Subject: Bench mixer for sample tubes

Hello,

We supply hospital and research laboratories. They need a digital nutating mixer: a tray that leans at a fixed angle while its low point travels round, so that blood and bead suspensions mix without foaming. We expect to sell 2,000 a year.

Our customers' methods call for a 20° tilt, within 1°, at any speed from 5 to 50 rpm. The tray itself must not turn; a swing of 5° is acceptable. It should hold 24 conical tubes of 15 ml (16.9 mm across, 120 mm long, caps 22 mm), up to 0.7 kg in all. Other vessels are tied down with rubber loops, 180 x 7 mm, so there must be places to hook them.

Runs last up to 72 hours, often unattended. Speed and remaining time must be readable, and if the tray stalls we want an audible alarm within five minutes.

It stands on a crowded bench: at most 350 mm wide and 500 mm deep, including the moving tray, under a shelf at 300 mm. One person carries it, so 8 kg at most. People lean on the tray. With 80 N on its edge it must neither tip nor bend anything.

Tubes leak. Liquid must not reach the works (IP21), and everything outside is wiped with detergent or 70% ethanol. The tray has to come off for washing without tools.

Power comes from our stock adaptor: 12 V, 1 A, barrel plug 5.5 x 2.5 mm.

The factory cost should stay below 250 euros, with tooling money spent only where it pays back at this volume.

Regards,
Purchasing, laboratory equipment

**Design reasoning**

**What the tray asks of the machine**

1. **Turning load.** A load at the end of the tray climbs and falls once a turn. I size for 8 N at 149 mm from the centre: 8 × 149 × sin 20° = 408 N mm. With about 40 N mm of drag that makes 450 N mm at the crank.

2. **Leaning hand.** The worst place is a tray corner at its lowest, 208 mm out from the upright shaft. 80 N × 208 mm = 16.6 N m of bending. The program's load, 100 N at the middle of the low front rim, gives the same: 100 N × 165 mm = 16.5 N m. This sizes the shaft, pin and bearings; the tubes' weight hardly matters beside it.

**Making a tray nutate without turning**

3. **An inclined crank carries the tray at its centre.** The alternative is a gimbal under the tray with a roller pushing up one side. At a radius of 40 mm that roller would see 16.6 / 0.04 = 415 N, and a hand on the opposite side would lift the tray off it. A captive joint cures that, but adds to the gimbal's four pivots. Instead, a pin leaning 20° sits in a hub on an upright shaft, and the tray's carrier runs on the pin.

4. **Four equal bearings.** Shaft and pin each have two sealed 6000 bearings, 18 mm between centres. The hand loads each by 16.6 / 0.018 = 920 N, about half the static rating. Bearing block and carrier share bearing seats, flange and hole circle and differ only below the seats, which saves set-ups and serves the cost aim.

5. **Shaft and pin of 42CrMo4, quenched and tempered.** The weakest section is the shaft's 7.97 mm end under the hub, where a flat leaves a section modulus of about 46 mm³: 16,600 / 46 = 360 MPa, against a yield of about 750 MPa.

6. **A ball in a fork stops the turning.** Bearing drag and any off-centre load try to spin the tray. A 5 mm pin in the carrier holds a 9.9 mm acetal ball, which rides up and down a 10 mm bore, 31 mm from the shaft. The geometry leaves a swing of (1 − cos 20°) / 2 = 0.03 rad, or 1.7°, to either side; play adds about 0.2°.

**Turning it on 12 watts**

7. **Stepper and toothed belt, 16 to 60 teeth.** A stepper holds low speeds without a gearbox. Driving the crank directly fails: a 0.42 N m motor rated at 1.7 A gives about 0.25 N m at the 1 A I can afford, and the crank needs 0.45. At 3.75:1 the motor turns at 188 rpm for 50 rpm of the tray. I estimate 0.17 N m of pull-out torque at 225 rpm, so 0.17 × 3.75 = 0.64 N m at the crank. Stock motor, belt and pulleys also avoid a special gearmotor.

8. **A magnet under the shaft reports real turning.** A sensor on the main board reads it, so a slipped belt is noticed as well as a stalled motor.

**Keeping blood out of the drive**

9. **A rubber boot, not a shaft seal.** A lip seal on the turning shaft would leave the carrier, ball and fork in the wet. Since the tray does not spin, a boot can enclose them all. It is EPDM, 1.2 mm thick, with four folds that each bend 5°. Its lower flange is clamped by a stainless ring, its upper lip between tray disc and tray plate. The plate closes the boot even with the tray off.

10. **A steel deck plate over a sponge gasket.** The 3 mm gasket is squeezed to 2 mm in a groove that drains at the rear. The plate also carries switch and socket.

**Staying put, yet light enough to carry**

11. **The chassis is the ballast.** 80 N on a side strap hook acts up to 159 mm out, 62 mm beyond the line of the feet: 5.0 N m. The weight resists with 70 N × 98 mm = 6.9 N m about the feet's centres. The 5 mm steel chassis supplies 2.6 kg of that. Without it, 44 N × 98 mm = 4.3 N m would leave only the feet's own width to rely on.

12. **The controls sit on a nose in front.** The front strap hooks sweep to about 175 mm ahead of the shaft. The start key lies at 222 mm and the displays at about 192 mm, so both stay clear. Recesses in the sides take the hands.

**Holding 24 tubes**

13. **Fourteen lanes, two tubes each.** A studded rubber mat has rows 20.2 mm apart. Two 120 mm tubes fit end to end across its 258 mm. Caps of 22 mm are wider than a lane, so neighbours alternate head and tail: cap beside tube needs only 19.5 mm. Ten hooks round the tray take the loops.

**Making 2,000 a year**

- Housings and tray: injection-moulded ABS with 3 mm walls, drafted. Their shapes justify tools.
- Mat, feet, boot: moulded EPDM.
- Chassis, bracket, deck plate, boot ring, tray plate: laser-cut, two of them bent. Stamping tools would tie up money at this volume.
- Shaft, pin, hub, block, carrier, disc, spacers, magnet holder, ball: turned from bar. The hub's slanted hole is bored in a 20° fixture.
- Fork: sawn from flat bar, drilled and slotted.
- Overlay: printed polyester film with keys formed hot. Window and gasket: die cut.
- Bought: bearings, motor, belt, pulleys, switch, socket, magnet, guide pin, board components, screws and inserts.

**Putting it together**

1. Screw the chassis into the lower housing; fit feet and main board.
2. Build the shaft into its block, then add bracket, fork, motor, pulleys and belt. The motor slides in for the belt and back to tension it.
3. Fit carrier, pin and hub as one head and lock it to the shaft. Screw the drive to the chassis.
4. Fit panel board, window and overlay to the upper housing, connect it and close the case with six screws from below.
5. Lay in the gasket; connect and fit the wired deck plate over the head.
6. Add tray disc, boot, ring and tray plate, then tray and mat.

**Check against the request**

- Tilt 20° ± 1°: 20° nominal. The hub's 0.03 mm play on the shaft adds about 0.1°; to be tested.
- 5 to 50 rpm: laid out for 60 rpm; smooth running at 5 to be tested.
- Tray swing under 5°: met, about 2° to either side.
- 24 tubes: met, 28 places.
- 0.7 kg: sized for 8 N; motor torque to be tested.
- Loops: ten hooks, met.
- 80 N on the edge: no tipping, 5.0 against 6.9 N m, met. Shaft about 360 MPa against a yield of about 750, met for a single push. Its shoulder is drawn without a radius, so fatigue there, when people lean on the moving tray, must be worked out before release. The bracket, the tray plate and the plastic tray's corners are to be tested.
- Width 350 mm: met, about 320 mm swept. Depth 500 mm: met, 440 mm without the plug.
- Height 300 mm: met, 270 mm at a raised corner, about 280 mm with a capped tube there. The finger gap left under the shelf is missed, see the weak spots.
- 8 kg: met, 7.1 kg.
- IP21, and wiping with detergent and ethanol: to be tested.
- Tray off without tools: met, four thumb screws.
- 72 hours: four digits show hours and minutes, four more the speed; timer and five-minute alarm to be tested with the software, and the motor's heat in the housing, which is vented only underneath, over a full run.
- 12 V, 1 A: 9.5 W estimated, to be tested.
- 250 euros: not costed; quotes are needed, and the tools' payback at 2,000 a year must be worked out from them. Shared bearing parts, stock drive parts and laser-cut sheet serve it.

**Weak spots still open**

- The boot flexes 72,000 times a day at 50 rpm. I estimate 5% strain; its life is untested. A flex test must show how many 72-hour runs, of 216,000 turns each, it lasts.
- The tray passes about 10 mm above the deck's rear corners, so a finger can be caught. The force rises as the corner nears its lowest point, so it is to be tested. This one I can't accept, and the need is missed: before release the deck's corners and rear edge must be lowered, by up to 25 − 10 = 15 mm, until the tray clears them by 25 mm, the least ISO 13854 gives for a finger. Still to be worked out are how the deck plate folds down there, how gasket, groove and screws follow it and stay tight, and how far switch and socket must move down the rear panel to make room for the fold. The model doesn't have these changes yet. Lifting the tray instead would move the trap to the shelf, where a capped tube already leaves only about 300 − 280 = 20 mm; fingers caught there must be tested too. That gap is also under 25 mm, a second miss: the buyer must be asked for a shelf at 280 + 25 = 305 mm or higher, and the answer isn't in yet.
- With a corner low, the rim holds only a few millilitres above the mat. A broken tube will partly run onto the housing, which is why the seals matter.

design.py (build123d, millimetres) builds the pieces and their assembly, and ends with product, the parts list, where each made piece names the folder of its shop programs. Its other words: bodies: what moves as one, the first standing still; joins: how the copies of a body hold; joints: a tree, each at 0 in the pose drawn; holds_by: the pair that keeps a setting, or hand, or load; loose: taken away before the rest moves; stops: copies that meet at the end of a range; loops: pins that close a linkage; couples: gears, screws, belts and cables; followers: pushed along until they touch; springs: their two ends; order: each copy with the way it comes from, and how far; show: about six seconds of the product at work; along: threaded on before the wire is fixed; tube: a soft hose that may be pinched shut; slings: cloth or cord fast to two bodies; in_place: wound, tied or threaded where it sits; carries: the load of its use; yearly: how many are made in a year; spec: the ratings, loads, sizes and flows of such a product; harnesses: wires and cables with their ends, holds and runs, cut to length. Part 1 of 2:

FILE: design.py
"""Digital nutating mixer: a belt-driven inclined crank wobbles a studded tray at 20 degrees."""

import math
from functools import cache
from itertools import accumulate

from build123d import *


WALL = 3  # mouldings
SHEET = 2.5  # steel sheet, and its inner bend radius
GAP = 0.3  # round pieces that lie in a moulded recess
M3_CLEAR, M3_COARSE, M4_CLEAR = 3.4, 3.6, 4.5
SINK_D = 6.8  # countersink for ISO 10642 M3

# Housing. The seam runs from the nose round the right side to the rear.
BELLY, DECK = 20, 110
SEAM = [(0, -260, 38), (37, -256, 38), (65, -246, 38), (92.5, -228, 38.5), (115.5, -204.5, 39.5), (132, -182, 41.5), (140, -166, 43.5), (141.5, -150, 47), (142, -131, 52), (142, -96, 62.5), (143, -60, 73),
        (144, -21, 79), (144.5, 19, 79.5), (146, 60, 75), (147.5, 93, 68), (148, 117, 58.5), (147.5, 143, 45), (139, 162, 41), (114, 174, 40), (60, 179, 40), (0, 180, 40)]
SHOULDER = [(-266, 48), (-235, 53), (-200, 59), (-168, 67.5), (-139, 76.5), (-79, 93), (-22, 101.5), (36, 103), (83, 99.5), (124, 88), (156, 71), (184, 52)]  # y, z
ROUNDING = [(0, 0), (0.4, 0.15), (0.9, 0.3), (1.6, 0.45), (2.6, 0.6), (4.4, 0.74), (7.5, 0.86), (12.5, 0.945), (20, 0.99), (31, 1), (46, 1), (64, 1), (83, 1), (102, 1), (121, 1), (140, 1)]  # inset, share of the height
HULL_HALF_W, HULL_HALF_L, HULL_Y = 148, 220, -40
LIP = 2
TOWER_HALF_W, TOWER_FRONT, TOWER_BOW, TOWER_REAR = 119.5, -148, 6, 165
TOWER_LEAN, REAR_LEAN = 9, 4
ARCH = [(-177, 15), (-143, 29), (-90, 47), (-40, 61), (0, 65), (35, 62), (70, 50), (99, 30), (114, 15)]  # y, z of the hand recess
ARCH_X = 113
CASE_SCREWS = [(s * x, y, z) for x, y, z in ((84, -211, 52), (130, -38, 84), (132, 128, 70)) for s in (-1, 1)]  # where the posts meet
FEET = [(s * x, y) for x, y in ((96, -164), (100, 127)) for s in (-1, 1)]
VENTS = [(8 * k, y) for k in range(-5, 6) for y in (-214, 147)]  # under the buzzer and the rear
SPRUE, SPRUE_D = (0, -119), 8  # drilled out, under the deck plate
FOOT_D, FOOT_TOP_D, FOOT_WEB = 54, 46, 4.5  # the washer squeezes the web to 4
SLEEVE_D, SLEEVE_L = 8, 10  # the foot's screw clamps this to the chassis, and no plastic

# Deck plate; its flange is the rear panel
PLATE_HALF_W, PLATE_FRONT, PLATE_BOW, PLATE_FOOT, PLATE_T = 107, -138.5, 8, 68, 2
GASKET_HALF_W, GASKET_Y, GASKET_CORNER, GASKET_W, GASKET_T, GASKET_GROOVE = 101, (-128, 160), 10, 4, 3, 2
GASKET_Z = DECK - PLATE_T - GASKET_GROOVE
PLATE_SCREWS = [(-87, 151.5), (0, 151.5), (87, 151.5)]
PLATE_SCREWS += [(-70, -118), (70, -118)]
PLATE_HOLE_D = 90
JACK_X, SWITCH_X, PORT_Z = 28, 56, 87
JACK_HOLE, SWITCH_HOLE = (12.2, 11.2), (19.4, 13)

# Inside the bought rocker switch, from the panel's face
ROCKER_PIVOT, ROCKER_TILT, ROCKER_R, ROCKER_SKIRT = 1, 10, 8.3, 2
BLADE, BLADE_PIVOT, BLADE_TILT = (15, 4.8, 0.5), -8.5, 12
TAB, TAB_PITCH, CHAMBER_FLOOR, HORN = (0.8, 4.8), 7, -11, (1.2, 3.5)
STEM_D, STEM_L, SPRING_SEAT = 4, 8, 0.5  # from the rocker's pivot
SPRING_D, SPRING_WIRE, SPRING_L, SPRING_FREE = 2.4, 0.35, 5.5, 7.5
PLUNGER_D, PLUNGER_TRAVEL = 2.5, 0.5

# Control panel, in its own plane with the start key at the origin
PANEL_SLOPE = 23
PANEL = Plane(Location((0, -222, 62.5), (PANEL_SLOPE, 0, 0)))
PANEL_EDGE = [(0, -27), (35.5, -23.5), (62, -14), (86, 3), (103, 25), (118, 56.5)]
FILM, FILTER_T = 0.254, 0.5  # film of 0.010 inch
KEYS = [(0, 0), (-32, 10), (-32, -10), (32, 10), (32, -10)]
KEY_D, KEY_RISE, KEY_TRAVEL = 14, 0.6, 0.25
WINDOWS, WINDOW = [(-32, 32), (32, 32)], (50, 17)
LAMP, LAMP_D = (64, 34), 3.6
FILTER = (140, 26)
DISPLAY = (50.3, 19, 8)  # four digits of 0.56 inch
PCB = 1.6
PANEL_BOARD_TOP = -9.4  # leaves 0.25 of play under the keys
PANEL_BOARD = [(-44, -17), (44, -17), (72, 8), (72, 51), (-72, 51), (-72, 8)]
PANEL_SCREWS, POST_HOLE = [(-17, 0), (17, 0), (-66, 46), (66, 46)], (2.3, 7)
PANEL_PLUG = (-54, 14)

# Chassis, bracket and main board
CHASSIS_Z, CHASSIS_T = 26, 5
CHASSIS_TOP = CHASSIS_Z + CHASSIS_T
CHASSIS, CHASSIS_Y = (214, 314), -18.5
PILOTS, PILOT_D, PILOT_HOLE = [(-98, -75), (98, 30)], 7, 7.8  # the chassis goes over them one way only
TIES = [(86, 85), (86, -30), (-86, 85), (-86, -30), (-58, -130)]
BRACKET_Z, BRACKET_HALF_W, BRACKET_FOOT, BRACKET_Y = 75, 46, 70, (-30, 88)
BRACKET_TOP = BRACKET_Z + SHEET
BRACKET_SCREWS = [(x, y) for x in (-62, 62) for y in (-18, 76)]
MAIN_BOARD, MAIN_BOARD_Y, BOARD_SPACER = (80, 110), -43, 5
MAIN_SCREWS = [(x, y) for x in (-35, 35) for y in (-93, -36)]
MAIN_PLUGS = {"J1": (28, -44), "J2": (-18, -43), "J3": (-22, -84)}  # supply, motor, panel

# Drive
TILT, PIVOT = 20, 142  # the pin's axis crosses the shaft's at this height
TILTED = Location((0, 0, PIVOT), (TILT, 0, 0))
BELT_PITCH, SMALL_TEETH, LARGE_TEETH = 2, 16, 60
SMALL_HUB, LARGE_HUB, PULLEY_RIM = 6, 7, 9  # lengths; the rim is the teeth and their two flanges
MOTOR_Y = 60.4  # centre distance for a belt of 200
MOTOR_SIDE, MOTOR_L, MOTOR_PITCH, MOTOR_PILOT = 42.3, 40, 31, 22  # NEMA 17
SLIDE_IN, SLIDE_OUT = 4.5, 1.5  # of the motor: the belt slips over the small pulley's flange, and is tensioned
BORE, BEARING_D, BEARING_W = 10, 26, 8  # ball bearing 6000
JOURNAL_D, SEAT_D = BORE + 0.005, BEARING_D + 0.02  # k5; G7, a slip fit for retaining compound
SPACER_L, COLLAR_D = 10, 13
STACK = 2 * BEARING_W + SPACER_L
SEAT_DEPTH = STACK + 0.2
GROOVE_D, GROOVE_W = 9.6, 1.1  # DIN 471
BARREL_D, THROAT_D, NECK_D, FLANGE_D, FLANGE_T, FLANGE_PCD = 34, 21, 15, 50, 8, 42
BLOCK_L, CARRIER_L = 29, 40.5
SHAFT_D, SHAFT_FOOT, SHAFT_TOP, FLAT = 8, 46.5, 113, 3.5
HOLDER_D, HOLDER_L, MAGNET = 9, 5.5, (6, 3)
SHAFT_SHOULDER = BRACKET_Z - SEAT_DEPTH + STACK
PULLEY_Z = 82
HUB_Z = PULLEY_Z + LARGE_HUB + PULLEY_RIM
HUB_D, HUB_BORE_DEPTH, HUB_SCREWS = 36, 16.5, (4.5, 11.5)
# along the inclined axis, from the crossing
HUB_FACE, PIN_GRIP, PIN_END, CARRIER_TOP = -8, 12, 36.8, 34.5
PIN_PRESS, DOWEL_PRESS, DOWEL_GRIP, LEAD_IN = 0.03, 0.02, 7, 0.4
GUIDE_X, GUIDE, GUIDE_SLOT, GUIDE_BORE, GUIDE_PIN = 31, (12, 20, 78.5), (6.5, 33), (10, 31), (5, 30)
BALL_D, BALL_BORE, BALL_W = 9.9, 5.1, 7
GUIDE_SCREWS = [(0, -5.5), (0, 5.5)]

# Boot and its two clamps
BOOT_WALL, BOOT_LIP = 1.2, 2
BOOT_FOLDS, BOOT_ROOT, BOOT_CREST, BOOT_BEND = 4, 47, 57, 2  # radii, to the middle of the wall
FOOT_BEAD, HEAD_BEAD, BEAD_H = 60, 37, 0.5  # each clamp seats on metal and presses its bead flat
RING_D, RING_BORE, RING_PCD, STANDOFF_D = 138, 117, 129, 4.2
DISC_D, DISC_BOSS, DISC_HOLE, DISC_T, DISC_RECESS = 84, 58, 22, 3, (FLANGE_D + 0.1, 2)
DISC_TOP = CARRIER_TOP + DISC_T
BOOT_TOP = PIVOT + DISC_TOP
TRAY_PLATE, TRAY_PLATE_R, TRAY_PLATE_T = 150, 12, 3
TRAY_SEAT = DISC_TOP + TRAY_PLATE_T
TRAY_SCREWS, TRAY_INSERT = [(x, y) for x in (-63, 63) for y in (-63, 63)], (5, 8)

# Tray, from its seat upward
TRAY_W, TRAY_L, TRAY_H, TRAY_R = 267, 307, 17, 13
TRAY_TOP, TRAY_FLOOR = 23.5, 11.5
FENCE_DROP, TRAY_STUB = 2, 6.4
LUG_TOP, LUG_REACH, LUG_DROP = TRAY_TOP - 0.7, 10.5, 8.5
SIDE_LUGS = [Location((s * TRAY_W / 2, y, LUG_TOP), (0, 0, 90 - s * 90)) for s in (-1, 1) for y in (-80, 0, 80)]
END_LUGS = [Location((x, s * TRAY_L / 2, LUG_TOP), (0, 0, s * 90)) for s in (-1, 1) for x in (-70, 70)]
SIDE_LUG_W, END_LUG_W = 13, 9
MAT = (258, 298, 2)
STUD_PITCH, STUD_COUNT, STUD_D, STUD_TIP_D, STUD_H = (15, 20.2), (17, 15), 6.6, 3.2, 7.5
TUBE_L, CAP_D, CAP_L = 120, 22, 12.5  # 15 ml conical tube
TUBE_PAIRS = [(-2, -4.5), (5, -1.5), (5, 1.5), (5, 4.5)]  # x, lane in stud rows
TICKS, TICK_PITCH = 26, 3.2
TUBE_RISE, TUBE_LEAN = 13.5, 3.5  # the cap rides on two studs

UP = (Align.CENTER, Align.CENTER, Align.MIN)
DOWN = (Align.CENTER, Align.CENTER, Align.MAX)


def tan(degrees):
    return math.tan(math.radians(degrees))


def circle_of(d, count=4, start=45):
    return [(d / 2 * math.cos(a), d / 2 * math.sin(a)) for a in (math.radians(start + k * 360 / count) for k in range(count))]


RING_SCREWS = circle_of(RING_PCD, 6, 0)


def peg(d, length, draft=1):
    """A drafted round from z = 0, where it is d across, to z = length; a negative draft narrows it."""
    return Solid.make_cone(d / 2, d / 2 + abs(length) * tan(draft), abs(length), Plane.XY if length > 0 else -Plane.XY)


def turned(*outline):
    """A solid of revolution about z from its (radius, z) corners."""
    return Solid.revolve(Face(Wire.make_polygon([(r, 0, z) for r, z in outline])), 360, Axis.Z)


# Bodies of the housing. Given a wall, each is the room inside it.


def half_ring(points):
    steps = [0, *accumulate(math.dist(a, b) for a, b in zip(SEAM, SEAM[1:]))]
    speed = points[1].X / SEAM[1][0]
    return Edge.make_spline(points, [Vector(speed, 0), Vector(-speed, 0)], parameters=steps, scale=False)


def ring(points):
    return Wire([edge := half_ring(points), edge.mirror(Plane.YZ)])


def seam(inset, rise=0, level=None):
    """The seam's points moved inward and up, or laid flat at a level."""
    plan = half_ring([Vector(x, y) for x, y, _ in SEAM])
    return [Vector(x, y, z + rise if level is None else level) + Vector(0, 0, inset).cross(plan.tangent_at(Vector(x, y))) for x, y, z in SEAM]


@cache
def contours(side, wall=0):
    """Rings of points from the seam up over the shoulders (side 1) or down to the belly (side -1)."""
    crest = Edge.make_spline([Vector(p) for p in SHOULDER])
    height = lambda y: crest.find_intersection_points(Edge.make_line((y, 0), (y, DECK)))[0].Y if side > 0 else BELLY
    rows = []
    for inset, share in ROUNDING if side > 0 else [*ROUNDING[:8], (22, 1)]:
        plan = [(x * (1 - inset / HULL_HALF_W), HULL_Y + (y - HULL_Y) * (1 - inset / HULL_HALF_L), z) for x, y, z in SEAM]
        rows.append([Vector(x, y, z + share * (height(y) - z)) for x, y, z in plan])
    inner = []
    for before, row, after in zip(rows[:1] + rows, rows, rows[1:]):
        line = half_ring(row)
        inner.append([p - line.tangent_at(p).cross(b - a).normalized() * side * wall for a, p, b in zip(before, row, after)] if wall else row)
    return [*inner, [p - Vector(0, 0, side * wall) for p in rows[-1]]]


def rim(side):
    """From the seam inward: the upper housing's rebate, or the lower one's lip."""
    step, high = (1.5, LIP + GAP) if side > 0 else (1.75, LIP)
    return [seam(step), seam(step + 0.1, high), seam(6, high)]


def skin(side, wall, skirt):
    """The solid under the contours, closed by ruled faces through the skirt's rings, of which the last is flat."""
    smooth = contours(side, wall)
    faces = [*Shell.make_loft(map(ring, smooth)).faces(), *Shell.make_loft(map(ring, [smooth[0], *skirt]), ruled=True).faces()]
    end = smooth[-1]
    if side > 0:
        end = [Vector(p.X / 2, p.Y * 0.9, 70) for p in end]
        faces += Shell.make_loft([ring(smooth[-1]), ring(end)], ruled=True).faces()
    return Solid(Shell([*faces, Face(ring(skirt[-1])), Face(ring(end))]))


def hull(side, wall=0):
    return skin(side, wall, [seam(2, level=60 - 40 * side)] if wall else [*rim(side), seam(7, level=64 - 32 * side)])


@cache
def tower(wall=0):
    with BuildPart() as body:
        for z in (49 - wall, DECK - wall):
            out, rear = (DECK - z) * tan(TOWER_LEAN) - wall, TOWER_REAR + (DECK - z) * tan(REAR_LEAN) - wall
            x, front = TOWER_HALF_W + out, TOWER_FRONT - out
            with BuildSketch(Plane.XY.offset(z)) as plan:
                with BuildLine():
                    bow = ThreePointArc((-x, front + TOWER_BOW), (0, front), (x, front + TOWER_BOW))
                    Polyline(bow @ 1, (x, rear), (-x, rear), bow @ 0)
                make_face()
                fillet(plan.vertices().group_by(Axis.Y)[0], 17 + out)
                fillet(plan.vertices().group_by(Axis.Y)[-1], 9 - wall)
        loft(ruled=True)
        fillet(body.faces().sort_by(Axis.Z)[-1].edges(), 3.5 - wall)
    return body.part


@cache
def brow(wall=0):
    """The raised arc on the deck's front."""
    with BuildPart() as body:
        with BuildSketch(Plane(Location((0, TOWER_FRONT - 1.2 + wall, DECK), (90 - TOWER_LEAN, 0, 0)))):
            with Locations((0, -182)):
                Circle(168 - wall)
            Rectangle(168 - 2 * wall, 44, align=(Align.CENTER, Align.MAX), mode=Mode.INTERSECT)
        extrude(amount=12, dir=(0, 1, 0.3))
    return body.part


def panel_outline(grow):
    half_w, back = PANEL_EDGE[-1]
    points = [(x * (1 + 1.5 * grow / half_w), back + grow + (y - back) * (1 + 2 * grow / (back - PANEL_EDGE[0][1]))) for x, y in PANEL_EDGE]
    with BuildSketch() as outline:
        with BuildLine():
            bow = Spline([(-x, y) for x, y in points[:0:-1]] + points)
            Line(bow @ 1, bow @ 0)
        make_face()
        fillet(outline.vertices(), 7 + grow)
    return outline.sketch


@cache
def pod(wall=0):
    with BuildPart() as body:
        for drop in (0, 36):
            with BuildSketch(Pos(0, 0, -drop) * PANEL.offset(-wall).location):
                add(panel_outline(4 + 0.22 * drop - wall))
        loft(ruled=True)
        fillet(body.faces().sort_by(Axis(PANEL.origin, PANEL.z_dir))[-1].edges(), 3.5 - 0.8 * wall)
        split(bisect_by=Plane.XY.offset(44.5 - wall))
    return body.part


@cache
def arches(wall=0):
    with BuildPart() as body:
        for x, lean, size in ((ARCH_X - wall, 0.1, 0.95), (156, 0, 1.06)):
            with BuildSketch(Plane((x, 0, ARCH[0][1]), (0, 1, 0), (1, 0, -lean))):
                with BuildLine():
                    line = Edge.make_spline([Vector(y, z - ARCH[0][1]) * size for y, z in ARCH])
                    bow = Spline([line @ (k / 10) + Vector(0, 0, wall).cross(line % (k / 10)) for k in range(11)])
                    Line(bow @ 1, bow @ 0)
                make_face()
        loft(ruled=True)
        mirror(about=Plane.YZ)
    return body.part


def plate_outline(grow=0, rear=HULL_HALF_L):
    """The deck plate from above, with its bowed front."""
    x, front = PLATE_HALF_W + grow, PLATE_FRONT - grow
    with BuildSketch() as outline:
        with BuildLine():
            bow = ThreePointArc((-x, front + PLATE_BOW), (0, front), (x, front + PLATE_BOW))
            Polyline(bow @ 1, (x, rear), (-x, rear), bow @ 0)
        make_face()
        fillet(outline.vertices().group_by(Axis.Y)[0], 1 + grow)
    return outline.sketch


def plate_recess(wall=0):
    """The deck plate's bed, over the top and down the rear wall."""
    top, foot, deep = DECK - PLATE_T - wall, PLATE_FOOT - 2 * GAP - wall, PLATE_T + GAP + wall
    rear = lambda z: TOWER_REAR + (DECK - z) * tan(REAR_LEAN) - deep
    with BuildPart() as bed:
        with BuildSketch(Plane.YZ) as side:
            Polygon((TOWER_FRONT, top), (rear(top), top), (rear(foot), foot), (rear(foot) + 10, foot), (rear(foot) + 10, DECK + 5), (TOWER_FRONT, DECK + 5), align=None)
            fillet(side.vertices().sort_by_distance((rear(top), top))[0], 4 - wall)
        extrude(amount=HULL_HALF_W, both=True)
        with BuildSketch(Plane.XY.offset(foot)):
            add(plate_outline(GAP + wall))
        extrude(amount=60, taper=-0.6, mode=Mode.INTERSECT)
    return bed.part


def gasket_band(width, longer=0):
    """A U under the deck plate's front and sides; its groove runs out at the rear, and drains the seam down the rear wall."""
    front, rear = GASKET_Y
    with BuildSketch() as band:
        for out, mode in ((width / 2, Mode.ADD), (-width / 2, Mode.SUBTRACT)):
            with Locations((0, rear)):
                RectangleRounded(2 * (GASKET_HALF_W + out), 2 * (rear - front + out), GASKET_CORNER + out, mode=mode)
        split(bisect_by=Plane.XZ.offset(-rear - longer))
    return band.sketch


def blend(joined, body, other, radius):
    return joined.solid().fillet(radius, new_edges(body, other, combined=joined))


def upper_outside(body):
    for other in (tower(), pod()):
        body = blend(body + other, body, other, 3)
    return body + brow() - plate_recess()


def lower_outside(body):
    stub = Pos(0, HULL_Y, BELLY + 1) * peg(5.5, -4.5, -1)  # of the sprue
    return blend(body - arches(), body, arches(), 4) + stub


def panel_post():
    """Leans against the panel's slope, so that it stands upright in the mould."""
    with BuildPart() as post:
        for z in (0, 9):
            with BuildSketch(Plane.XY.offset(z)), Locations((0, (z - 3) * tan(PANEL_SLOPE))):
                SlotCenterToCenter(2.5, 5.8 + 2 * z * tan(1.5), rotation=90)
        loft(ruled=True)
    return post.part


@cache
def upper_room():
    with BuildPart() as room:
        add(tower(WALL))
        add(plate_recess(WALL), mode=Mode.SUBTRACT)
        with BuildSketch(Plane.XY.offset(GASKET_Z)):  # keeps the wall under the groove
            add(gasket_band(GASKET_W + 9, 6))
        extrude(amount=-2.5, mode=Mode.SUBTRACT)
        with Locations(*[(x, y, DECK - PLATE_T - 10) for x, y in PLATE_SCREWS]):
            add(peg(8, 10), mode=Mode.SUBTRACT)
        for body in (hull(1, WALL), brow(WALL), pod(WALL)):
            add(body)
        with Locations(*CASE_SCREWS):
            add(peg(7, 22) - peg(2.8, 11, -0.5), mode=Mode.SUBTRACT)
        with Locations(PANEL.offset(PANEL_BOARD_TOP)), Locations(*PANEL_SCREWS):
            add(panel_post(), mode=Mode.SUBTRACT)
    return room.part


@cache
def upper_openings():
    """What the upper housing has sunk or cut from above."""
    with BuildPart() as cuts:
        with BuildSketch(Plane.XY.offset(DECK - 8)):  # service opening
            with Locations((0, 17)):
                RectangleRounded(186, 246, 10)
        extrude(amount=12, taper=-3)
        with BuildSketch(Plane.XY.offset(PORT_Z - 12)):  # notch behind the switch and the socket
            with Locations(((JACK_X + SWITCH_X) / 2 + 1, TOWER_REAR - 12)):
                Rectangle(58, 40)
        extrude(amount=DECK + 16 - PORT_Z, taper=-3)
        with Locations(*[(x, y, DECK - PLATE_T - 7.5) for x, y in PLATE_SCREWS]):
            Cylinder(2, 12, align=UP)
        with BuildSketch(Plane.XY.offset(GASKET_Z)):
            add(gasket_band(GASKET_W + 1, 6))
        extrude(amount=GASKET_T)
        with BuildSketch(PANEL.offset(-FILM)):
            add(panel_outline(GAP))
        extrude(amount=2, dir=(0, 0, 1))
        with BuildSketch(PANEL.offset(-FILM - FILTER_T)), Locations((0, WINDOWS[0][1])):
            RectangleRounded(FILTER[0] + 1, FILTER[1] + 1, 2.5)
        extrude(amount=2, dir=(0, 0, 1))
        for (x, y), size in [*((at, DISPLAY) for at in WINDOWS), *((at, (4, 4)) for at in (*KEYS, LAMP))]:
            for z, play in ((-WALL - 1, 1), (1, 1.6)):
                with BuildSketch(PANEL.offset(z)), Locations((x, y + (z + 2) * tan(PANEL_SLOPE))):
                    RectangleRounded(size[0] + play, size[1] + play + 1, 0.8)
            loft(ruled=True)
    return cuts.part


def make_upper_housing():
    with BuildPart() as housing:
        add(upper_outside(hull(1)))
        for cut in (upper_room(), upper_openings()):
            add(cut, mode=Mode.SUBTRACT)
        with Locations(PANEL.offset(PANEL_BOARD_TOP)), Locations(*PANEL_SCREWS):
            Cylinder(POST_HOLE[0] / 2, POST_HOLE[1], align=UP, mode=Mode.SUBTRACT)
        with Locations((*SPRUE, DECK)):
            Hole(SPRUE_D / 2, 10)
    return housing.part


@cache
def lower_room():
    with BuildPart() as room:
        add(hull(-1, WALL))
        add(arches(WALL), mode=Mode.SUBTRACT)
        with Locations(*CASE_SCREWS):
            add(peg(13, -70), mode=Mode.SUBTRACT)
        with Locations(*[(x, y, CHASSIS_Z) for x, y in FEET]):  # pads under the chassis
            add(peg(SLEEVE_D + 6.5, -5, 3), mode=Mode.SUBTRACT)
        with Locations(*[(x, y, CHASSIS_Z) for x, y in PILOTS]):
            add(peg(PILOT_D + 3.5, -5, 3) + peg(PILOT_D, CHASSIS_T - 0.5, -1), mode=Mode.SUBTRACT)
            add(Pos(0, 0, CHASSIS_T) * peg(2.8, -9.2, -0.5))
    return room.part


@cache
def lower_holes():
    with BuildPart() as holes:
        with Locations(*CASE_SCREWS):
            add(Pos(0, 0, -WALL) * peg(8.5, -70))
            add(Pos(0, 0, 0.5) * peg(4.3, -WALL - 1, 3))
        with BuildSketch(Plane.XY.offset(BELLY - 1)), Locations(*VENTS):
            SlotOverall(16, 3, rotation=90)
        extrude(amount=WALL + 2, taper=4)
        with Locations(*[(x, y, CHASSIS_Z + 1) for x, y in FEET]):
            add(peg(SLEEVE_D + 1.2, -8))
    return holes.part


def make_lower_housing():
    with BuildPart() as housing:
        add(lower_outside(hull(-1)))
        for cut in (lower_room(), lower_holes()):
            add(cut, mode=Mode.SUBTRACT)
    return housing.part


def make_foot():
    r, top, web = FOOT_D / 2, FOOT_TOP_D / 2, BELLY - FOOT_WEB
    with BuildPart() as foot:
        with BuildSketch(Plane.XZ) as section:
            with BuildLine():
                RadiusArc((top, BELLY), (r, 0), 55)
                Polyline((r, 0), (r - 7, 0), (top - 6, web), (SLEEVE_D / 2, web), (SLEEVE_D / 2, BELLY), (top, BELLY))  # hollow underneath
            make_face()
            fillet(section.vertices().filter_by(lambda v: v.X > 5), 1.5)
        revolve(axis=Axis.Z)
    return foot.part


REAR = Location((0, TOWER_REAR + (DECK - PORT_Z) * tan(REAR_LEAN), PORT_Z), (REAR_LEAN - 90, 0, 0))


def make_deck_plate():
    lean = math.radians(REAR_LEAN)
    rear = lambda z: (TOWER_REAR + (DECK - z) * tan(REAR_LEAN) - PLATE_T / 2 / math.cos(lean), z)
    with BuildPart() as plate:
        add(bent([(TOWER_FRONT, DECK - PLATE_T / 2), rear(DECK - PLATE_T / 2), rear(PLATE_FOOT)], Plane.YZ.offset(-PLATE_HALF_W), 2 * PLATE_HALF_W, PLATE_T))
        extrude(plate_outline(), 2 * DECK, dir=(0, 0, 1), mode=Mode.INTERSECT)
        with Locations((0, 0, DECK)):
            Hole(PLATE_HOLE_D / 2)
            with Locations(*RING_SCREWS):
                Hole(STANDOFF_D / 2)
            with Locations(*PLATE_SCREWS):
                CounterSinkHole(M3_COARSE / 2, SINK_D / 2, counter_sink_angle=90)
        with BuildSketch(REAR):
            with Locations((JACK_X, 0)):
                Circle(JACK_HOLE[0] / 2)
                Rectangle(20, JACK_HOLE[1], mode=Mode.INTERSECT)
            with Locations((SWITCH_X, 0)):
                Rectangle(*SWITCH_HOLE)
        extrude(amount=2 * PLATE_T, both=True, mode=Mode.SUBTRACT)
    return plate.part


def make_deck_gasket():
    with BuildPart() as gasket:
        with BuildSketch():
            add(gasket_band(GASKET_W))
        extrude(amount=GASKET_T)
    return gasket.part


def bent(corners, plane, width, thickness=SHEET):
    """A strip of sheet along the corners of its middle line."""
    with BuildPart() as strip:
        with BuildLine(plane) as middle:
            FilletPolyline(*corners, radius=1.5 * thickness)
        start, way = plane.from_local_coords(corners[0]), plane.from_local_coords(corners[1]) - plane.from_local_coords(corners[0])
        with BuildSketch(Plane(start, plane.z_dir, way)):
            Rectangle(width, thickness, align=(Align.MIN, Align.CENTER))
        sweep(path=middle.wire())
    return strip.part


def overlay_outline():
    with BuildSketch() as outline:
        add(panel_outline(0))
        with Locations(*WINDOWS):  # the film's clear panes are openings with the window bonded behind
            RectangleRounded(*WINDOW, 1, mode=Mode.SUBTRACT)
        with Locations(LAMP):
            Circle(LAMP_D / 2, mode=Mode.SUBTRACT)
    return outline.sketch


def make_overlay():
    with BuildPart() as overlay:
        extrude(overlay_outline(), FILM, dir=(0, 0, 1))
        with Locations(*KEYS):  # embossed keys
            with Locations((0, 0, FILM)):
                Cone(KEY_D / 2 + KEY_RISE, KEY_D / 2, KEY_RISE, align=UP)
            Cone(KEY_D / 2 + KEY_RISE, KEY_D / 2, KEY_RISE, align=UP, mode=Mode.SUBTRACT)
    return overlay.part


def make_window():
    with BuildPart() as window:
        with BuildSketch():
            RectangleRounded(*FILTER, 2)
        extrude(amount=FILTER_T)
    return window.part


# Drive


def make_chassis():
    with BuildPart() as chassis:
        with BuildSketch():
            with Locations((0, CHASSIS_Y)):
                RectangleRounded(*CHASSIS, 6)
            with Locations(*TIES), GridLocations(11, 0, 2, 1):  # bars for cable ties
                SlotOverall(12, 5, rotation=90, mode=Mode.SUBTRACT)
            with Locations(*PILOTS):
                Circle(PILOT_HOLE / 2, mode=Mode.SUBTRACT)
        extrude(amount=CHASSIS_T)
        with Locations(*FEET, *BRACKET_SCREWS):
            Hole(2)
        with Locations(*MAIN_SCREWS):
            Hole(1.5)
    return chassis.part


def make_bracket():
    leg, low, high = BRACKET_HALF_W + SHEET / 2, CHASSIS_TOP + SHEET / 2, BRACKET_Z + SHEET / 2
    with BuildPart() as bracket:
        add(bent([(-BRACKET_FOOT, low), (-leg, low), (-leg, high), (leg, high), (leg, low), (BRACKET_FOOT, low)], Plane.XZ.offset(-BRACKET_Y[1]), BRACKET_Y[1] - BRACKET_Y[0]))
        with BuildSketch():
            Circle(DISC_HOLE / 2)
            with Locations(*circle_of(FLANGE_PCD), *BRACKET_SCREWS, *[(GUIDE_X, y) for _, y in GUIDE_SCREWS]):
                Circle(M4_CLEAR / 2)
            with Locations((0, MOTOR_Y + (SLIDE_OUT - SLIDE_IN) / 2)):
                SlotCenterToCenter(SLIDE_IN + SLIDE_OUT, MOTOR_PILOT + 0.5, rotation=90)
                with GridLocations(MOTOR_PITCH, MOTOR_PITCH, 2, 2):
                    SlotCenterToCenter(SLIDE_IN + SLIDE_OUT, M3_CLEAR, rotation=90)
        extrude(amount=DECK, mode=Mode.SUBTRACT)
    return bracket.part


def make_bearing_block(length=BLOCK_L):
    with BuildPart() as block:
        Cylinder(FLANGE_D / 2, FLANGE_T, align=DOWN)
        Cylinder(BARREL_D / 2, length, align=DOWN)
        CounterBoreHole(NECK_D / 2, SEAT_D / 2, SEAT_DEPTH)
        Hole(THROAT_D / 2, BLOCK_L)
        chamfer(block.edges().group_by(Axis.Z)[-1], 0.5)
        chamfer(block.edges().group_by(Axis.Z)[0].sort_by(SortBy.RADIUS)[-1], 0.5)
        with Locations(*circle_of(FLANGE_PCD)):
            Hole(2)
    return block.part


def make_carrier():
    with BuildPart() as carrier:
        add(make_bearing_block(CARRIER_L))
        r = (GUIDE_PIN[0] - DOWEL_PRESS) / 2
        with Locations(Location((BARREL_D / 2, 0, -CARRIER_TOP), (0, 90, 0))):  # the guide pin is pressed to this hole's floor
            add(turned((0, 0), (r + LEAD_IN, 0), (r, -LEAD_IN), (r, -DOWEL_GRIP), (0, -DOWEL_GRIP - 0.6 * r)), mode=Mode.SUBTRACT)
    return carrier.part


def make_spacer():
    with BuildPart() as spacer:
        Cylinder(7, SPACER_L, align=UP)
        Hole(BORE / 2 + 0.1)
    return spacer.part


SHAFT_GROOVE = SHAFT_SHOULDER - STACK - GROOVE_W
MAGNET_SEAT = (MAGNET[0] + 0.2, MAGNET[1])
HOLDER_SPIGOT = (MAGNET_SEAT[0] - 0.1, MAGNET_SEAT[1] - GAP)


def make_shaft():
    with BuildPart() as shaft:
        for d, low, high in ((JOURNAL_D, SHAFT_FOOT, SHAFT_GROOVE), (GROOVE_D, SHAFT_GROOVE, SHAFT_GROOVE + GROOVE_W), (JOURNAL_D, SHAFT_GROOVE + GROOVE_W, SHAFT_SHOULDER),
                             (COLLAR_D, SHAFT_SHOULDER, PULLEY_Z), (SHAFT_D - 0.03, PULLEY_Z, SHAFT_TOP)):
            with Locations((0, 0, low)):
                Cylinder(d / 2, high - low, align=UP)
        chamfer(shaft.edges().group_by(Axis.Z)[0] + shaft.edges().group_by(Axis.Z)[-1], 0.4)
        with Locations((0, 0, SHAFT_FOOT)):
            Cylinder(MAGNET_SEAT[0] / 2, MAGNET_SEAT[1], align=UP, mode=Mode.SUBTRACT)
        with Locations((-FLAT, 0, PULLEY_Z + 1)):  # flat for the set screws of pulley and hub
            Box(2, SHAFT_D, SHAFT_TOP, align=(Align.MAX, Align.CENTER, Align.MIN), mode=Mode.SUBTRACT)
    return shaft.part


def make_magnet_holder():
    """Keeps the steel shaft from shorting the magnet's field."""
    with BuildPart() as holder:
        Cylinder(HOLDER_D / 2, HOLDER_L, align=DOWN)
        Cylinder(HOLDER_SPIGOT[0] / 2, HOLDER_SPIGOT[1], align=UP)
        with Locations((0, 0, -HOLDER_L)):
            Cylinder(MAGNET_SEAT[0] / 2, MAGNET_SEAT[1], align=UP, mode=Mode.SUBTRACT)
    return holder.part


def make_crank_hub():
    with BuildPart() as hub:
        Cylinder(HUB_D / 2, PIVOT - HUB_Z, align=UP)
        Cylinder(SHAFT_D / 2, HUB_BORE_DEPTH, align=UP, mode=Mode.SUBTRACT)
        chamfer(hub.edges().group_by(Axis.Z)[0], 0.5)
        slope = Plane(Pos(0, 0, -HUB_Z) * TILTED).offset(HUB_FACE)
        split(bisect_by=slope, keep=Keep.BOTTOM)
        with Locations(slope):
            CounterSinkHole(BORE / 2, BORE / 2 + LEAD_IN, PIN_GRIP + 1.5, counter_sink_angle=90)
        with Locations(*[Location((0, 0, z), (0, -90, 0)) for z in HUB_SCREWS]):
            Cylinder(2, HUB_D, align=UP, mode=Mode.SUBTRACT)
    return hub.part


def make_crank_pin():
    with BuildPart() as pin:
        for d, low, high in ((BORE + PIN_PRESS, HUB_FACE - PIN_GRIP, HUB_FACE), (COLLAR_D, HUB_FACE, CARRIER_TOP - STACK), (JOURNAL_D, CARRIER_TOP - STACK, CARRIER_TOP),
                             (GROOVE_D, CARRIER_TOP, CARRIER_TOP + GROOVE_W), (JOURNAL_D, CARRIER_TOP + GROOVE_W, PIN_END)):
            with Locations((0, 0, low)):
                Cylinder(d / 2, high - low, align=UP)
        chamfer(pin.edges().group_by(Axis.Z)[0] + pin.edges().group_by(Axis.Z)[-1], 0.4)
    return pin.part


def make_guide_fork():
    """A ball on the carrier's guide pin rides up and down its bore, so the tray tilts without turning."""
    with BuildPart() as fork:
        Box(*GUIDE, align=UP)
        with BuildSketch(Plane.YZ), Locations((0, GUIDE[2])):
            SlotOverall(2 * GUIDE_SLOT[1], GUIDE_SLOT[0], rotation=90)
        extrude(amount=GUIDE[0], both=True, mode=Mode.SUBTRACT)
        with Locations((0, 0, GUIDE[2])):
            add(turned((0, 0), (GUIDE_BORE[0] / 2, 0), (GUIDE_BORE[0] / 2, -GUIDE_BORE[1]), (0, -GUIDE_BORE[1] - 3)), mode=Mode.SUBTRACT)
        with Locations(*GUIDE_SCREWS):
            Cylinder(2, 10, align=UP, mode=Mode.SUBTRACT)
            Cylinder(1.65, 12, align=UP, mode=Mode.SUBTRACT)
    return fork.part


def make_guide_ball():
    with BuildPart() as ball:
        Sphere(BALL_D / 2)
        Cylinder(BALL_D, BALL_W, mode=Mode.INTERSECT)
        Hole(BALL_BORE / 2)
    return ball.part


def make_tray_disc():
    """Caps the carrier. The boot's upper lip lies round its boss, on which the tray plate seats."""
    recess, deep = DISC_RECESS[0] / 2, DISC_RECESS[1]
    hole, boss, r, ledge = DISC_HOLE / 2, DISC_BOSS / 2, DISC_D / 2, DISC_T - BOOT_LIP
    with BuildPart() as disc:
        with BuildSketch(Plane.XZ) as section:
            Polygon((hole, 0), (recess, 0), (recess, -deep), (r, -deep), (r, ledge), (boss, ledge), (boss, DISC_T), (hole, DISC_T), align=None)
            chamfer(section.vertices().group_by(Axis.X)[-1], LEAD_IN)
        revolve(axis=Axis.Z)
        with Locations(*circle_of(FLANGE_PCD)):
            Hole(M4_CLEAR / 2)
    return disc.part


def make_tray_plate():
    """Clamps the boot and shuts its mouth, also while the tray is off."""
    with BuildPart() as plate:
        with BuildSketch():
            RectangleRounded(TRAY_PLATE, TRAY_PLATE, TRAY_PLATE_R)
            with Locations(*circle_of(FLANGE_PCD), *TRAY_SCREWS):
                Circle(M4_CLEAR / 2, mode=Mode.SUBTRACT)
        extrude(amount=TRAY_PLATE_T)
    return plate.part


def make_boot_ring():
    with BuildPart() as clamp:
        Cylinder(RING_D / 2, SHEET, align=UP)
        Hole(RING_BORE / 2)
        with Locations(*RING_SCREWS):
            Hole(M3_CLEAR / 2)
    return clamp.part


def boot_body(side):
    """Round roots and crests joined by straight flanks: the outside (side 1), or the room inside (side -1)."""
    foot, head = DECK + BOOT_LIP + BOOT_BEND - BOOT_WALL / 2, BOOT_TOP - BOOT_LIP
    rise, run = (head - 2 * BOOT_BEND - foot) / (2 * BOOT_FOLDS), BOOT_CREST - BOOT_ROOT - 2 * BOOT_BEND
    flank = math.degrees(math.atan2(run, rise) + math.asin(2 * BOOT_BEND / math.hypot(run, rise)))
    crest, root, flare = BOOT_BEND + side * BOOT_WALL / 2, BOOT_BEND - side * BOOT_WALL / 2, 90 if side > 0 else 0
    with BuildPart() as body:
        with BuildSketch(Plane.XZ):
            with BuildLine():
                bends = [CenterArc((BOOT_ROOT + BOOT_BEND, foot), root, 180 + flare, -flare - flank)]
                for k in range(1, BOOT_FOLDS + 1):
                    bends.append(CenterArc((BOOT_CREST - BOOT_BEND, foot + (2 * k - 1) * rise), crest, -flank, 2 * flank))
                    bends.append(CenterArc((BOOT_ROOT + BOOT_BEND, foot + 2 * k * rise), root, 180 + flank, -2 * flank if k < BOOT_FOLDS else -flank))
                bends.append(CenterArc((BOOT_ROOT - BOOT_BEND, (BOOT_TOP if side > 0 else head) - crest), crest, 0, 90))
                for lower, upper in zip(bends, bends[1:]):
                    Line(lower @ 1, upper @ 0)
                start, end = bends[0] @ 0, bends[-1] @ 1
                Polyline(end, (0, end.Y), (0, DECK), (start.X, DECK), start)
            make_face()
        revolve(axis=Axis.Z)
    return body.part


def bead(r, height):
    return turned((r - 1, 0), (r - 0.4, height), (r + 0.4, height), (r + 1, 0))


def make_boot():
    """Moulded straight, since the tilt travels all round. Fitted, its upper lip lies between tray disc and tray plate, and each fold bends 5 degrees."""
    # drawn in its free shape, like the other rubber pieces
    with BuildPart() as boot:
        with BuildSketch(Plane.XY.offset(DECK)):
            Circle(RING_D / 2)
            with Locations(*RING_SCREWS):
                Circle(STANDOFF_D / 2 + GAP, mode=Mode.SUBTRACT)
        extrude(amount=BOOT_LIP)
        add([boot_body(1), Pos(0, 0, DECK) * bead(FOOT_BEAD, -BEAD_H), Pos(0, 0, BOOT_TOP) * bead(HEAD_BEAD, BEAD_H)])
        add(boot_body(-1), mode=Mode.SUBTRACT)
        with Locations((0, 0, BOOT_TOP)):
            Hole(DISC_BOSS / 2 + GAP, 2 * BOOT_LIP)
    return boot.part


# Tray


def lug_slab(width, start, end):
    """The drafted slab out of which a lug is cut, outward along x from start to end."""
    narrow = width / 2 - LUG_DROP * tan(3)
    return Solid.extrude(Face(Wire.make_polygon([(start, -width / 2, 0), (start, -narrow, -LUG_DROP), (start, narrow, -LUG_DROP), (start, width / 2, 0)])), (end - start, 0, 0))


def lug(width, root):
    with BuildPart() as hook:
        with BuildSketch(Plane.XZ) as side:
            Polygon((-2, 0), (-2, -root), (LUG_REACH - 2.5, -root), (LUG_REACH - 2.2, -LUG_DROP), (LUG_REACH, -LUG_DROP), (LUG_REACH - 0.3, 0), align=None)
            fillet(side.vertices().sort_by_distance((LUG_REACH, 0))[0], 4)
            fillet(side.vertices().sort_by_distance((LUG_REACH - 2.5, -root))[0], 1.5)
        extrude(amount=width, both=True)
        add(lug_slab(width, -2, LUG_REACH + 1), mode=Mode.INTERSECT)
    return hook.part


def make_tray():
    under = TRAY_FLOOR - WALL
    with BuildPart() as tray:
        with BuildSketch(Plane.XY.offset(TRAY_TOP)):
            RectangleRounded(TRAY_W, TRAY_L, TRAY_R)
        extrude(amount=-TRAY_H, taper=2)
        with BuildSketch(Plane.XY.offset(TRAY_TOP)):
            RectangleRounded(TRAY_W - 2 * WALL, TRAY_L - 2 * WALL, TRAY_R - WALL)
        extrude(amount=TRAY_FLOOR - TRAY_TOP, taper=2, mode=Mode.SUBTRACT)
        fillet(tray.edges().group_by(Axis.Z)[-1] + tray.edges().group_by(Axis.Z)[1], 0.6)
        with BuildSketch(Plane.XY.offset(under)):
            RectangleRounded(TRAY_W - 2 * WALL, TRAY_L - 2 * WALL, TRAY_R - WALL)
        extrude(amount=-WALL, taper=-3, mode=Mode.SUBTRACT)
        with Locations(*SIDE_LUGS):
            add(lug(SIDE_LUG_W, 4))
            with Locations((3.8, 0)):
                add(peg(6.5, -2, -3), mode=Mode.SUBTRACT)
                Hole(1.65, 6)
        with Locations(*END_LUGS):
            add(lug(END_LUG_W, WALL))
        # under the unbroken floor: ribs that lie on the tray plate, a fence round it and blind bosses
        hub, fence, fence_r = FLANGE_PCD / 2 + 8, TRAY_PLATE + 2 * GAP, TRAY_PLATE_R + GAP
        with BuildPart():
            for wall, draft, mode in ((1.8, -1, Mode.ADD), (0, 1, Mode.SUBTRACT)):
                with BuildSketch(Plane.XY.offset(-FENCE_DROP)):
                    RectangleRounded(fence + 2 * wall, fence + 2 * wall, fence_r + wall)
                extrude(amount=under + FENCE_DROP, taper=draft, mode=mode)
        add(turned((hub - 1, 0), (hub + 1, 0), (hub + 1.2, under), (hub - 1.2, under)))
        for angle in range(0, 360, 15):
            cos, sin = abs(math.cos(math.radians(angle))), abs(math.sin(math.radians(angle)))
            knee, reach = (fence / 2 + 5) / max(cos, sin), min(1 / max(cos / TRAY_W, sin / TRAY_L) / 2 - 8, 175)
            sections = [Wire.make_polygon([(x, -1, z), (x, 1, z), (x, 1.2, under + 0.5), (x, -1.2, under + 0.5)]) for x, z in ((hub, 0), (knee, 0), (reach, under - 2))]
            add(Solid.make_loft(sections, ruled=True).rotate(Axis.Z, angle))
        add(turned((0, under), (2.25, under), (2.2, TRAY_STUB - 1.3), (0, TRAY_STUB)))  # what the drill leaves of the sprue
        with Locations(*TRAY_SCREWS):
            add(peg(2 * TRAY_INSERT[0], under))
            Cylinder(TRAY_INSERT[0] / 2, TRAY_INSERT[1] + 1, align=UP, mode=Mode.SUBTRACT)
    return tray.part


def make_mat():
    with BuildPart() as stud:
        Cone(STUD_D / 2, STUD_TIP_D / 2, STUD_H, align=UP)
        fillet(stud.edges().sort_by(Axis.Z)[-1], 1.3)
    with BuildPart() as mat:
        with BuildSketch():
            RectangleRounded(*MAT[:2], TRAY_R - 4)
        extrude(amount=MAT[2])
        with Locations((0, 0, MAT[2])), GridLocations(*STUD_PITCH, *STUD_COUNT):
            add(stud.part)
    return mat.part


# Boards


def make_main_board():
    with BuildPart() as board:
        with BuildSketch():
            with Locations((0, MAIN_BOARD_Y)):
                Rectangle(*MAIN_BOARD)
            with Locations(*MAIN_SCREWS):
                Circle(M3_CLEAR / 2, mode=Mode.SUBTRACT)
        extrude(amount=PCB)
    return board.part


def make_panel_board():
    with BuildPart() as board:
        with BuildSketch():
            Polygon(*PANEL_BOARD, align=None)
            with Locations(*PANEL_SCREWS):
                Circle(M3_CLEAR / 2, mode=Mode.SUBTRACT)
        extrude(amount=PCB)
    return board.part


# Bought parts, to their catalogue sizes


def make_pan_screw(d, length, head_d, head_h):
    with BuildPart() as screw:
        Cylinder(head_d / 2, head_h, align=UP)
        fillet(screw.edges().sort_by(Axis.Z)[-1], head_h / 2)
        Cylinder(d / 2, length, align=DOWN)
        with Locations(Pos(0, 0, head_h), Location((0, 0, head_h), 90)):
            Box(d, d / 5, head_h, mode=Mode.SUBTRACT)
    return screw.part


def make_socket_screw(d, length, head_d=0):
    """A countersunk screw, or without a head a set screw."""
    with BuildPart() as screw:
        Cylinder(d / 2, length, align=DOWN)
        if head_d:
            Cone(d / 2, head_d / 2, (head_d - d) / 2, align=DOWN)
        with BuildSketch():
            RegularPolygon(1 if head_d else d / 4, 6, major_radius=False)
        extrude(amount=-1.3, mode=Mode.SUBTRACT)
    return screw.part


def make_sleeve(d, bore, height):
    with BuildPart() as sleeve:
        Cylinder(d / 2, abs(height), align=UP if height > 0 else DOWN)
        if bore:
            Hole(bore / 2)
    return sleeve.part


def make_thumb_screw():
    """DIN 464, M4 x 10."""
    with BuildPart() as screw:
        add(turned((0, -10), (2, -10), (2, 0), (4, 0), (4, 6), (8, 6), (8, 9.5), (0, 9.5)))
        with PolarLocations(8, 46):
            Box(0.6, 0.6, 20, rotation=(0, 0, 45), mode=Mode.SUBTRACT)
    return screw.part


def make_circlip():
    with BuildPart() as clip:
        with BuildSketch():
            with Locations((0, 0.35)):
                Circle(6.25)
            with Locations((0, -5.5)):
                RectangleRounded(8.4, 4.4, 1.5)
            Circle(GROOVE_D / 2, mode=Mode.SUBTRACT)
            Rectangle(2.4, 10, align=DOWN[::2], mode=Mode.SUBTRACT)
            with Locations((-2.7, -6), (2.7, -6)):
                Circle(0.75, mode=Mode.SUBTRACT)
        extrude(amount=1)
    return clip.part


def pitch_radius(teeth):
    return teeth * BELT_PITCH / math.tau


def make_pulley(teeth, bore, hub_d, hub_l, flange_d, screw_d):
    tip, hub, flange, top = pitch_radius(teeth) - 0.25, hub_d / 2 - 0.01, flange_d / 2, hub_l + PULLEY_RIM
    with BuildPart() as pulley:
        add(turned((bore / 2, 0), (hub, 0), (hub, hub_l), (flange, hub_l), (flange, hub_l + 1), (tip, hub_l + 1), (tip, top - 1), (flange, top - 1), (flange, top), (bore / 2, top)))
        with BuildSketch(Plane.XY.offset(hub_l + 1)), PolarLocations(tip - 0.15, teeth):
            Circle(0.6)
        extrude(amount=PULLEY_RIM - 2, mode=Mode.SUBTRACT)
        with Locations((0, 0, hub_l / 2)), Locations(Rot(0, 90, 0), Rot(-90, 0, 0)):
            Cylinder(screw_d / 2, hub_d, align=UP, mode=Mode.SUBTRACT)
    return pulley.part


def make_belt():
    # the belt's back and cords without its teeth
    large, small = pitch_radius(LARGE_TEETH), pitch_radius(SMALL_TEETH)
    sin = (large - small) / MOTOR_Y
    cos = math.sqrt(1 - sin**2)
    with BuildPart() as belt:
        with BuildSketch():
            for out, mode in ((0.4, Mode.ADD), (-0.25, Mode.SUBTRACT)):
                a, b = large + out, small + out
                with BuildLine():
                    near = ThreePointArc((-a * cos, a * sin), (0, -a), (a * cos, a * sin))
                    far = ThreePointArc((b * cos, MOTOR_Y + b * sin), (0, MOTOR_Y + b), (-b * cos, MOTOR_Y + b * sin))
                    Line(near @ 1, far @ 0)
                    Line(far @ 1, near @ 0)
                make_face(mode=mode)
        extrude(amount=3, both=True)
    return belt.part


def make_motor():
    with BuildPart() as motor:
        Box(MOTOR_SIDE, MOTOR_SIDE, MOTOR_L, align=DOWN)
        chamfer(motor.edges().filter_by(Axis.Z), 4.5)
        Cylinder(MOTOR_PILOT / 2, 2, align=UP)
        Hole(2.6, 7)
        with GridLocations(MOTOR_PITCH, MOTOR_PITCH, 2, 2):
            Hole(1.5, 4.5)
    return motor.part


def make_motor_shaft():
    with BuildPart() as shaft:
        with Locations((0, 0, 24)):
            Cylinder(2.5, 30.8, align=DOWN)
            with Locations((3, 0)):
                Box(2, 5, 15, align=DOWN, mode=Mode.SUBTRACT)
    return shaft.part


ROCKER_OFF, BLADE_OFF = Location((0, 0, ROCKER_PIVOT), (0, ROCKER_TILT, 0)), Location((0, 0, BLADE_PIVOT), (0, -BLADE_TILT, 0))
# from the rocker's pivot to the centre of the plunger's nose, which lies on the blade
PLUNGER_REACH = ((ROCKER_PIVOT - BLADE_PIVOT) * math.cos(math.radians(BLADE_TILT)) - BLADE[2] - PLUNGER_D / 2) / math.cos(math.radians(ROCKER_TILT + BLADE_TILT))


def make_switch():
    """The housing with its terminals. The floor of the well stops the rocker both ways."""
    well = -(ROCKER_OFF * Pos(math.sqrt(ROCKER_R**2 - ROCKER_SKIRT**2), 0, -ROCKER_SKIRT)).position.Z
    end = BLADE[0] / 2
    low = BLADE_PIVOT - end * tan(BLADE_TILT)
    with BuildPart() as housing:
        Box(21, 15, 2, align=UP)
        fillet(housing.edges().filter_by(Axis.Z), 1)
        Box(18.9, 12.7, 12.5, align=DOWN)
        with BuildSketch(Plane.XZ):  # snap wedges
            Polygon((9.4, -8), (10.15, -2.9), (9.7, -2.5), (9.4, -0.8), align=None)
            mirror(about=Plane.YZ)
        extrude(amount=2.9, both=True)
        Box(16.9, 11.3, 2 * well, mode=Mode.SUBTRACT)
        Box(BLADE[0] + 1, BLADE[1] + GAP, -CHAMBER_FLOOR, align=DOWN, mode=Mode.SUBTRACT)
        with Locations(Location((0, 0, ROCKER_PIVOT), (90, 0, 0))):
            Cylinder(0.65, 12.2, mode=Mode.SUBTRACT)
        with Locations((0, 0, -12.5), (TAB_PITCH, 0, -12.5)):
            Box(*TAB, 7.5, align=DOWN)
        with BuildSketch(Plane.XZ):  # the blade's rest, the middle terminal on which it tips, and the fixed contact
            Polygon((-end, CHAMBER_FLOOR), (end, CHAMBER_FLOOR), (end, low), (0, BLADE_PIVOT), (-end, low), align=None)
            with GridLocations(TAB_PITCH, 0, 3, 1):
                Rectangle(TAB[0], -2 * CHAMBER_FLOOR, mode=Mode.INTERSECT)
        extrude(amount=TAB[1] / 2, both=True)
        with Locations((0, 0, CHAMBER_FLOOR)), GridLocations(0, BLADE[1], 1, 2):  # horns in the blade's notches
            Box(TAB[0], *HORN, align=UP)
    return housing.part


def make_rocker():
    with BuildPart() as rocker:
        with BuildSketch(Plane.XZ):
            Circle(ROCKER_R)
            Polygon((0, 1.3), (-ROCKER_R, 2.8), (-ROCKER_R, -ROCKER_SKIRT), (ROCKER_R, -ROCKER_SKIRT), (ROCKER_R, 2.8), align=None, mode=Mode.INTERSECT)
        extrude(amount=5.5, both=True)
        Cylinder(0.6, 12.1, rotation=(90, 0, 0))
        Cylinder(STEM_D / 2, STEM_L, align=DOWN)
        with Locations((0, 0, SPRING_SEAT)):  # bore for the spring and the plunger
            Cylinder(PLUNGER_D / 2 + 0.05, SPRING_SEAT + STEM_L, align=DOWN, mode=Mode.SUBTRACT)
    return rocker.part


def make_rocker_plunger():
    with BuildPart() as plunger:
        Sphere(PLUNGER_D / 2)
        Cylinder(PLUNGER_D / 2, PLUNGER_REACH + SPRING_SEAT - SPRING_L, align=UP)
    return plunger.part

def make_contact_blade():
    """A seesaw: once the sprung plunger has passed its middle, it lies on the fixed contact."""
    with BuildPart() as blade:
        Box(*BLADE, align=UP)
        with GridLocations(0, BLADE[1], 1, 2):
            Box(TAB[0] + GAP, HORN[0] + GAP, BLADE[2], align=UP, mode=Mode.SUBTRACT)
    return blade.part


def make_socket():
    """Takes a barrel plug 5.5 x 2.5 (IEC 60130-10, type A)."""
    with BuildPart() as socket:
        Cylinder(6, 14, align=DOWN)
        Box(13, 11, 28, mode=Mode.INTERSECT)
        Cylinder(6.9, 2, align=UP)
        Hole(3.15, 8)
        with Locations((0, 0, -8)):
            Cylinder(2.45 / 2, 9, align=UP)
        with Locations((0, 0, -14)), GridLocations(0, 4, 1, 3):  # tags of the sleeve, the pin and the unused switch
            Box(2.2, 0.4, 4.5, align=DOWN)
    return socket.part


def make_socket_nut():
    with BuildPart() as nut:
        with BuildSketch():
            RegularPolygon(7, 6, major_radius=False)
            Circle(6, mode=Mode.SUBTRACT)
        extrude(amount=-4.3)
    return nut.part


def make_key_switch():
    with BuildPart() as body:
        Box(6, 6, 3.5, align=UP)
        with Locations((0, 0, 3.5)):
            Hole(1.8, 0.8 + KEY_TRAVEL)
        with GridLocations(7, 4.5, 2, 2):
            Box(2, 0.7, 0.3, align=UP)
    return body.part


def make_digits():
    with BuildPart() as digits:
        with BuildSketch(Plane.XY.offset(DISPLAY[2])), GridLocations(12.7, 0, 4, 1):
            with Locations(*[(y * tan(8), y) for y in (-6.4, 0, 6.4)]):
                SlotOverall(5.4, 1.3)
            with Locations(*[(x + y * tan(8), y) for x in (-3.3, 3.3) for y in (-3.2, 3.2)]):
                SlotOverall(5.6, 1.3, rotation=82)
            with Locations((4.6, -6.4)):  # decimal point
                Circle(0.75)
        extrude(amount=0.1)
    return digits.part


def make_display():
    with BuildPart() as display:
        Box(*DISPLAY, align=UP)
    return display.part


def make_lamp():
    with BuildPart() as lamp:
        Cylinder(2, 4, align=UP)
        Cylinder(1.5, 8.2, align=UP)
        fillet(lamp.edges().sort_by(Axis.Z)[-1], 1.2)
    return lamp.part


def make_tube():
    """From the cap's top along z to the tip."""
    with BuildPart() as tube:
        add(turned((7.5, 1.2), (8.45, 1.2), (8.45, CAP_L), (7.7, TUBE_L - 22), (3, TUBE_L - 1.5), (1.5, TUBE_L), (0, TUBE_L), (0, TUBE_L - 1.2), (2, TUBE_L - 2), (6.8, TUBE_L - 22)))
        for k in range(TICKS):  # half millilitres, from 1.5 at the cone
            z, sweep = TUBE_L - 23 - k * TICK_PITCH, 70 if k % 2 else 40
            r = 8.45 - 0.75 * (z - CAP_L) / (TUBE_L - 22 - CAP_L)
            with BuildSketch(Plane.XZ.rotated((0, 0, -sweep / 2))), Locations((r, z)):
                Rectangle(0.3, 0.4)
            revolve(axis=Axis.Z, revolution_arc=sweep, mode=Mode.SUBTRACT)
    return tube.part


def make_tube_cap():
    with BuildPart() as cap:
        Cylinder(CAP_D / 2, CAP_L, align=UP)
        fillet(cap.edges().sort_by(Axis.Z)[0], 1.2)
        with PolarLocations(CAP_D / 2, 24):
            Cylinder(0.45, CAP_L - 2, align=UP, mode=Mode.SUBTRACT)
        with Locations((0, 0, 1.2)):
            Cylinder(8.45, CAP_L, align=UP, mode=Mode.SUBTRACT)
    return cap.part


def pulley_screws(bore, hub_l):
    """The first bears on the shaft's flat."""
    return Location((bore / 2 + 4.5, 0, hub_l / 2), (0, 90, 0)), Location((0, bore / 2 + 5, hub_l / 2), (-90, 0, 0))


def tilted(s, x=0, y=0):
    return TILTED * Pos(x, y, s)


FLIP = Rot(180, 0, 0)
ON_PANEL_BOARD = PANEL.offset(PANEL_BOARD_TOP).location
MAIN_BOARD_Z = CHASSIS_TOP + BOARD_SPACER
SLEEVE_Z = CHASSIS_Z - SLEEVE_L
ON_MOTOR, ON_SHAFT = Pos(0, MOTOR_Y, PULLEY_Z + LARGE_HUB - SMALL_HUB), Location((0, 0, PULLEY_Z), 180)
MAT_TOP = TRAY_SEAT + TRAY_FLOOR + MAT[2]
JACK, SWITCH = REAR * Pos(JACK_X, 0), REAR * Pos(SWITCH_X, 0)
ROCKER = SWITCH * ROCKER_OFF
MOTOR_SCREWS = [(x, MOTOR_Y + y) for x in (-MOTOR_PITCH / 2, MOTOR_PITCH / 2) for y in (-MOTOR_PITCH / 2, MOTOR_PITCH / 2)]
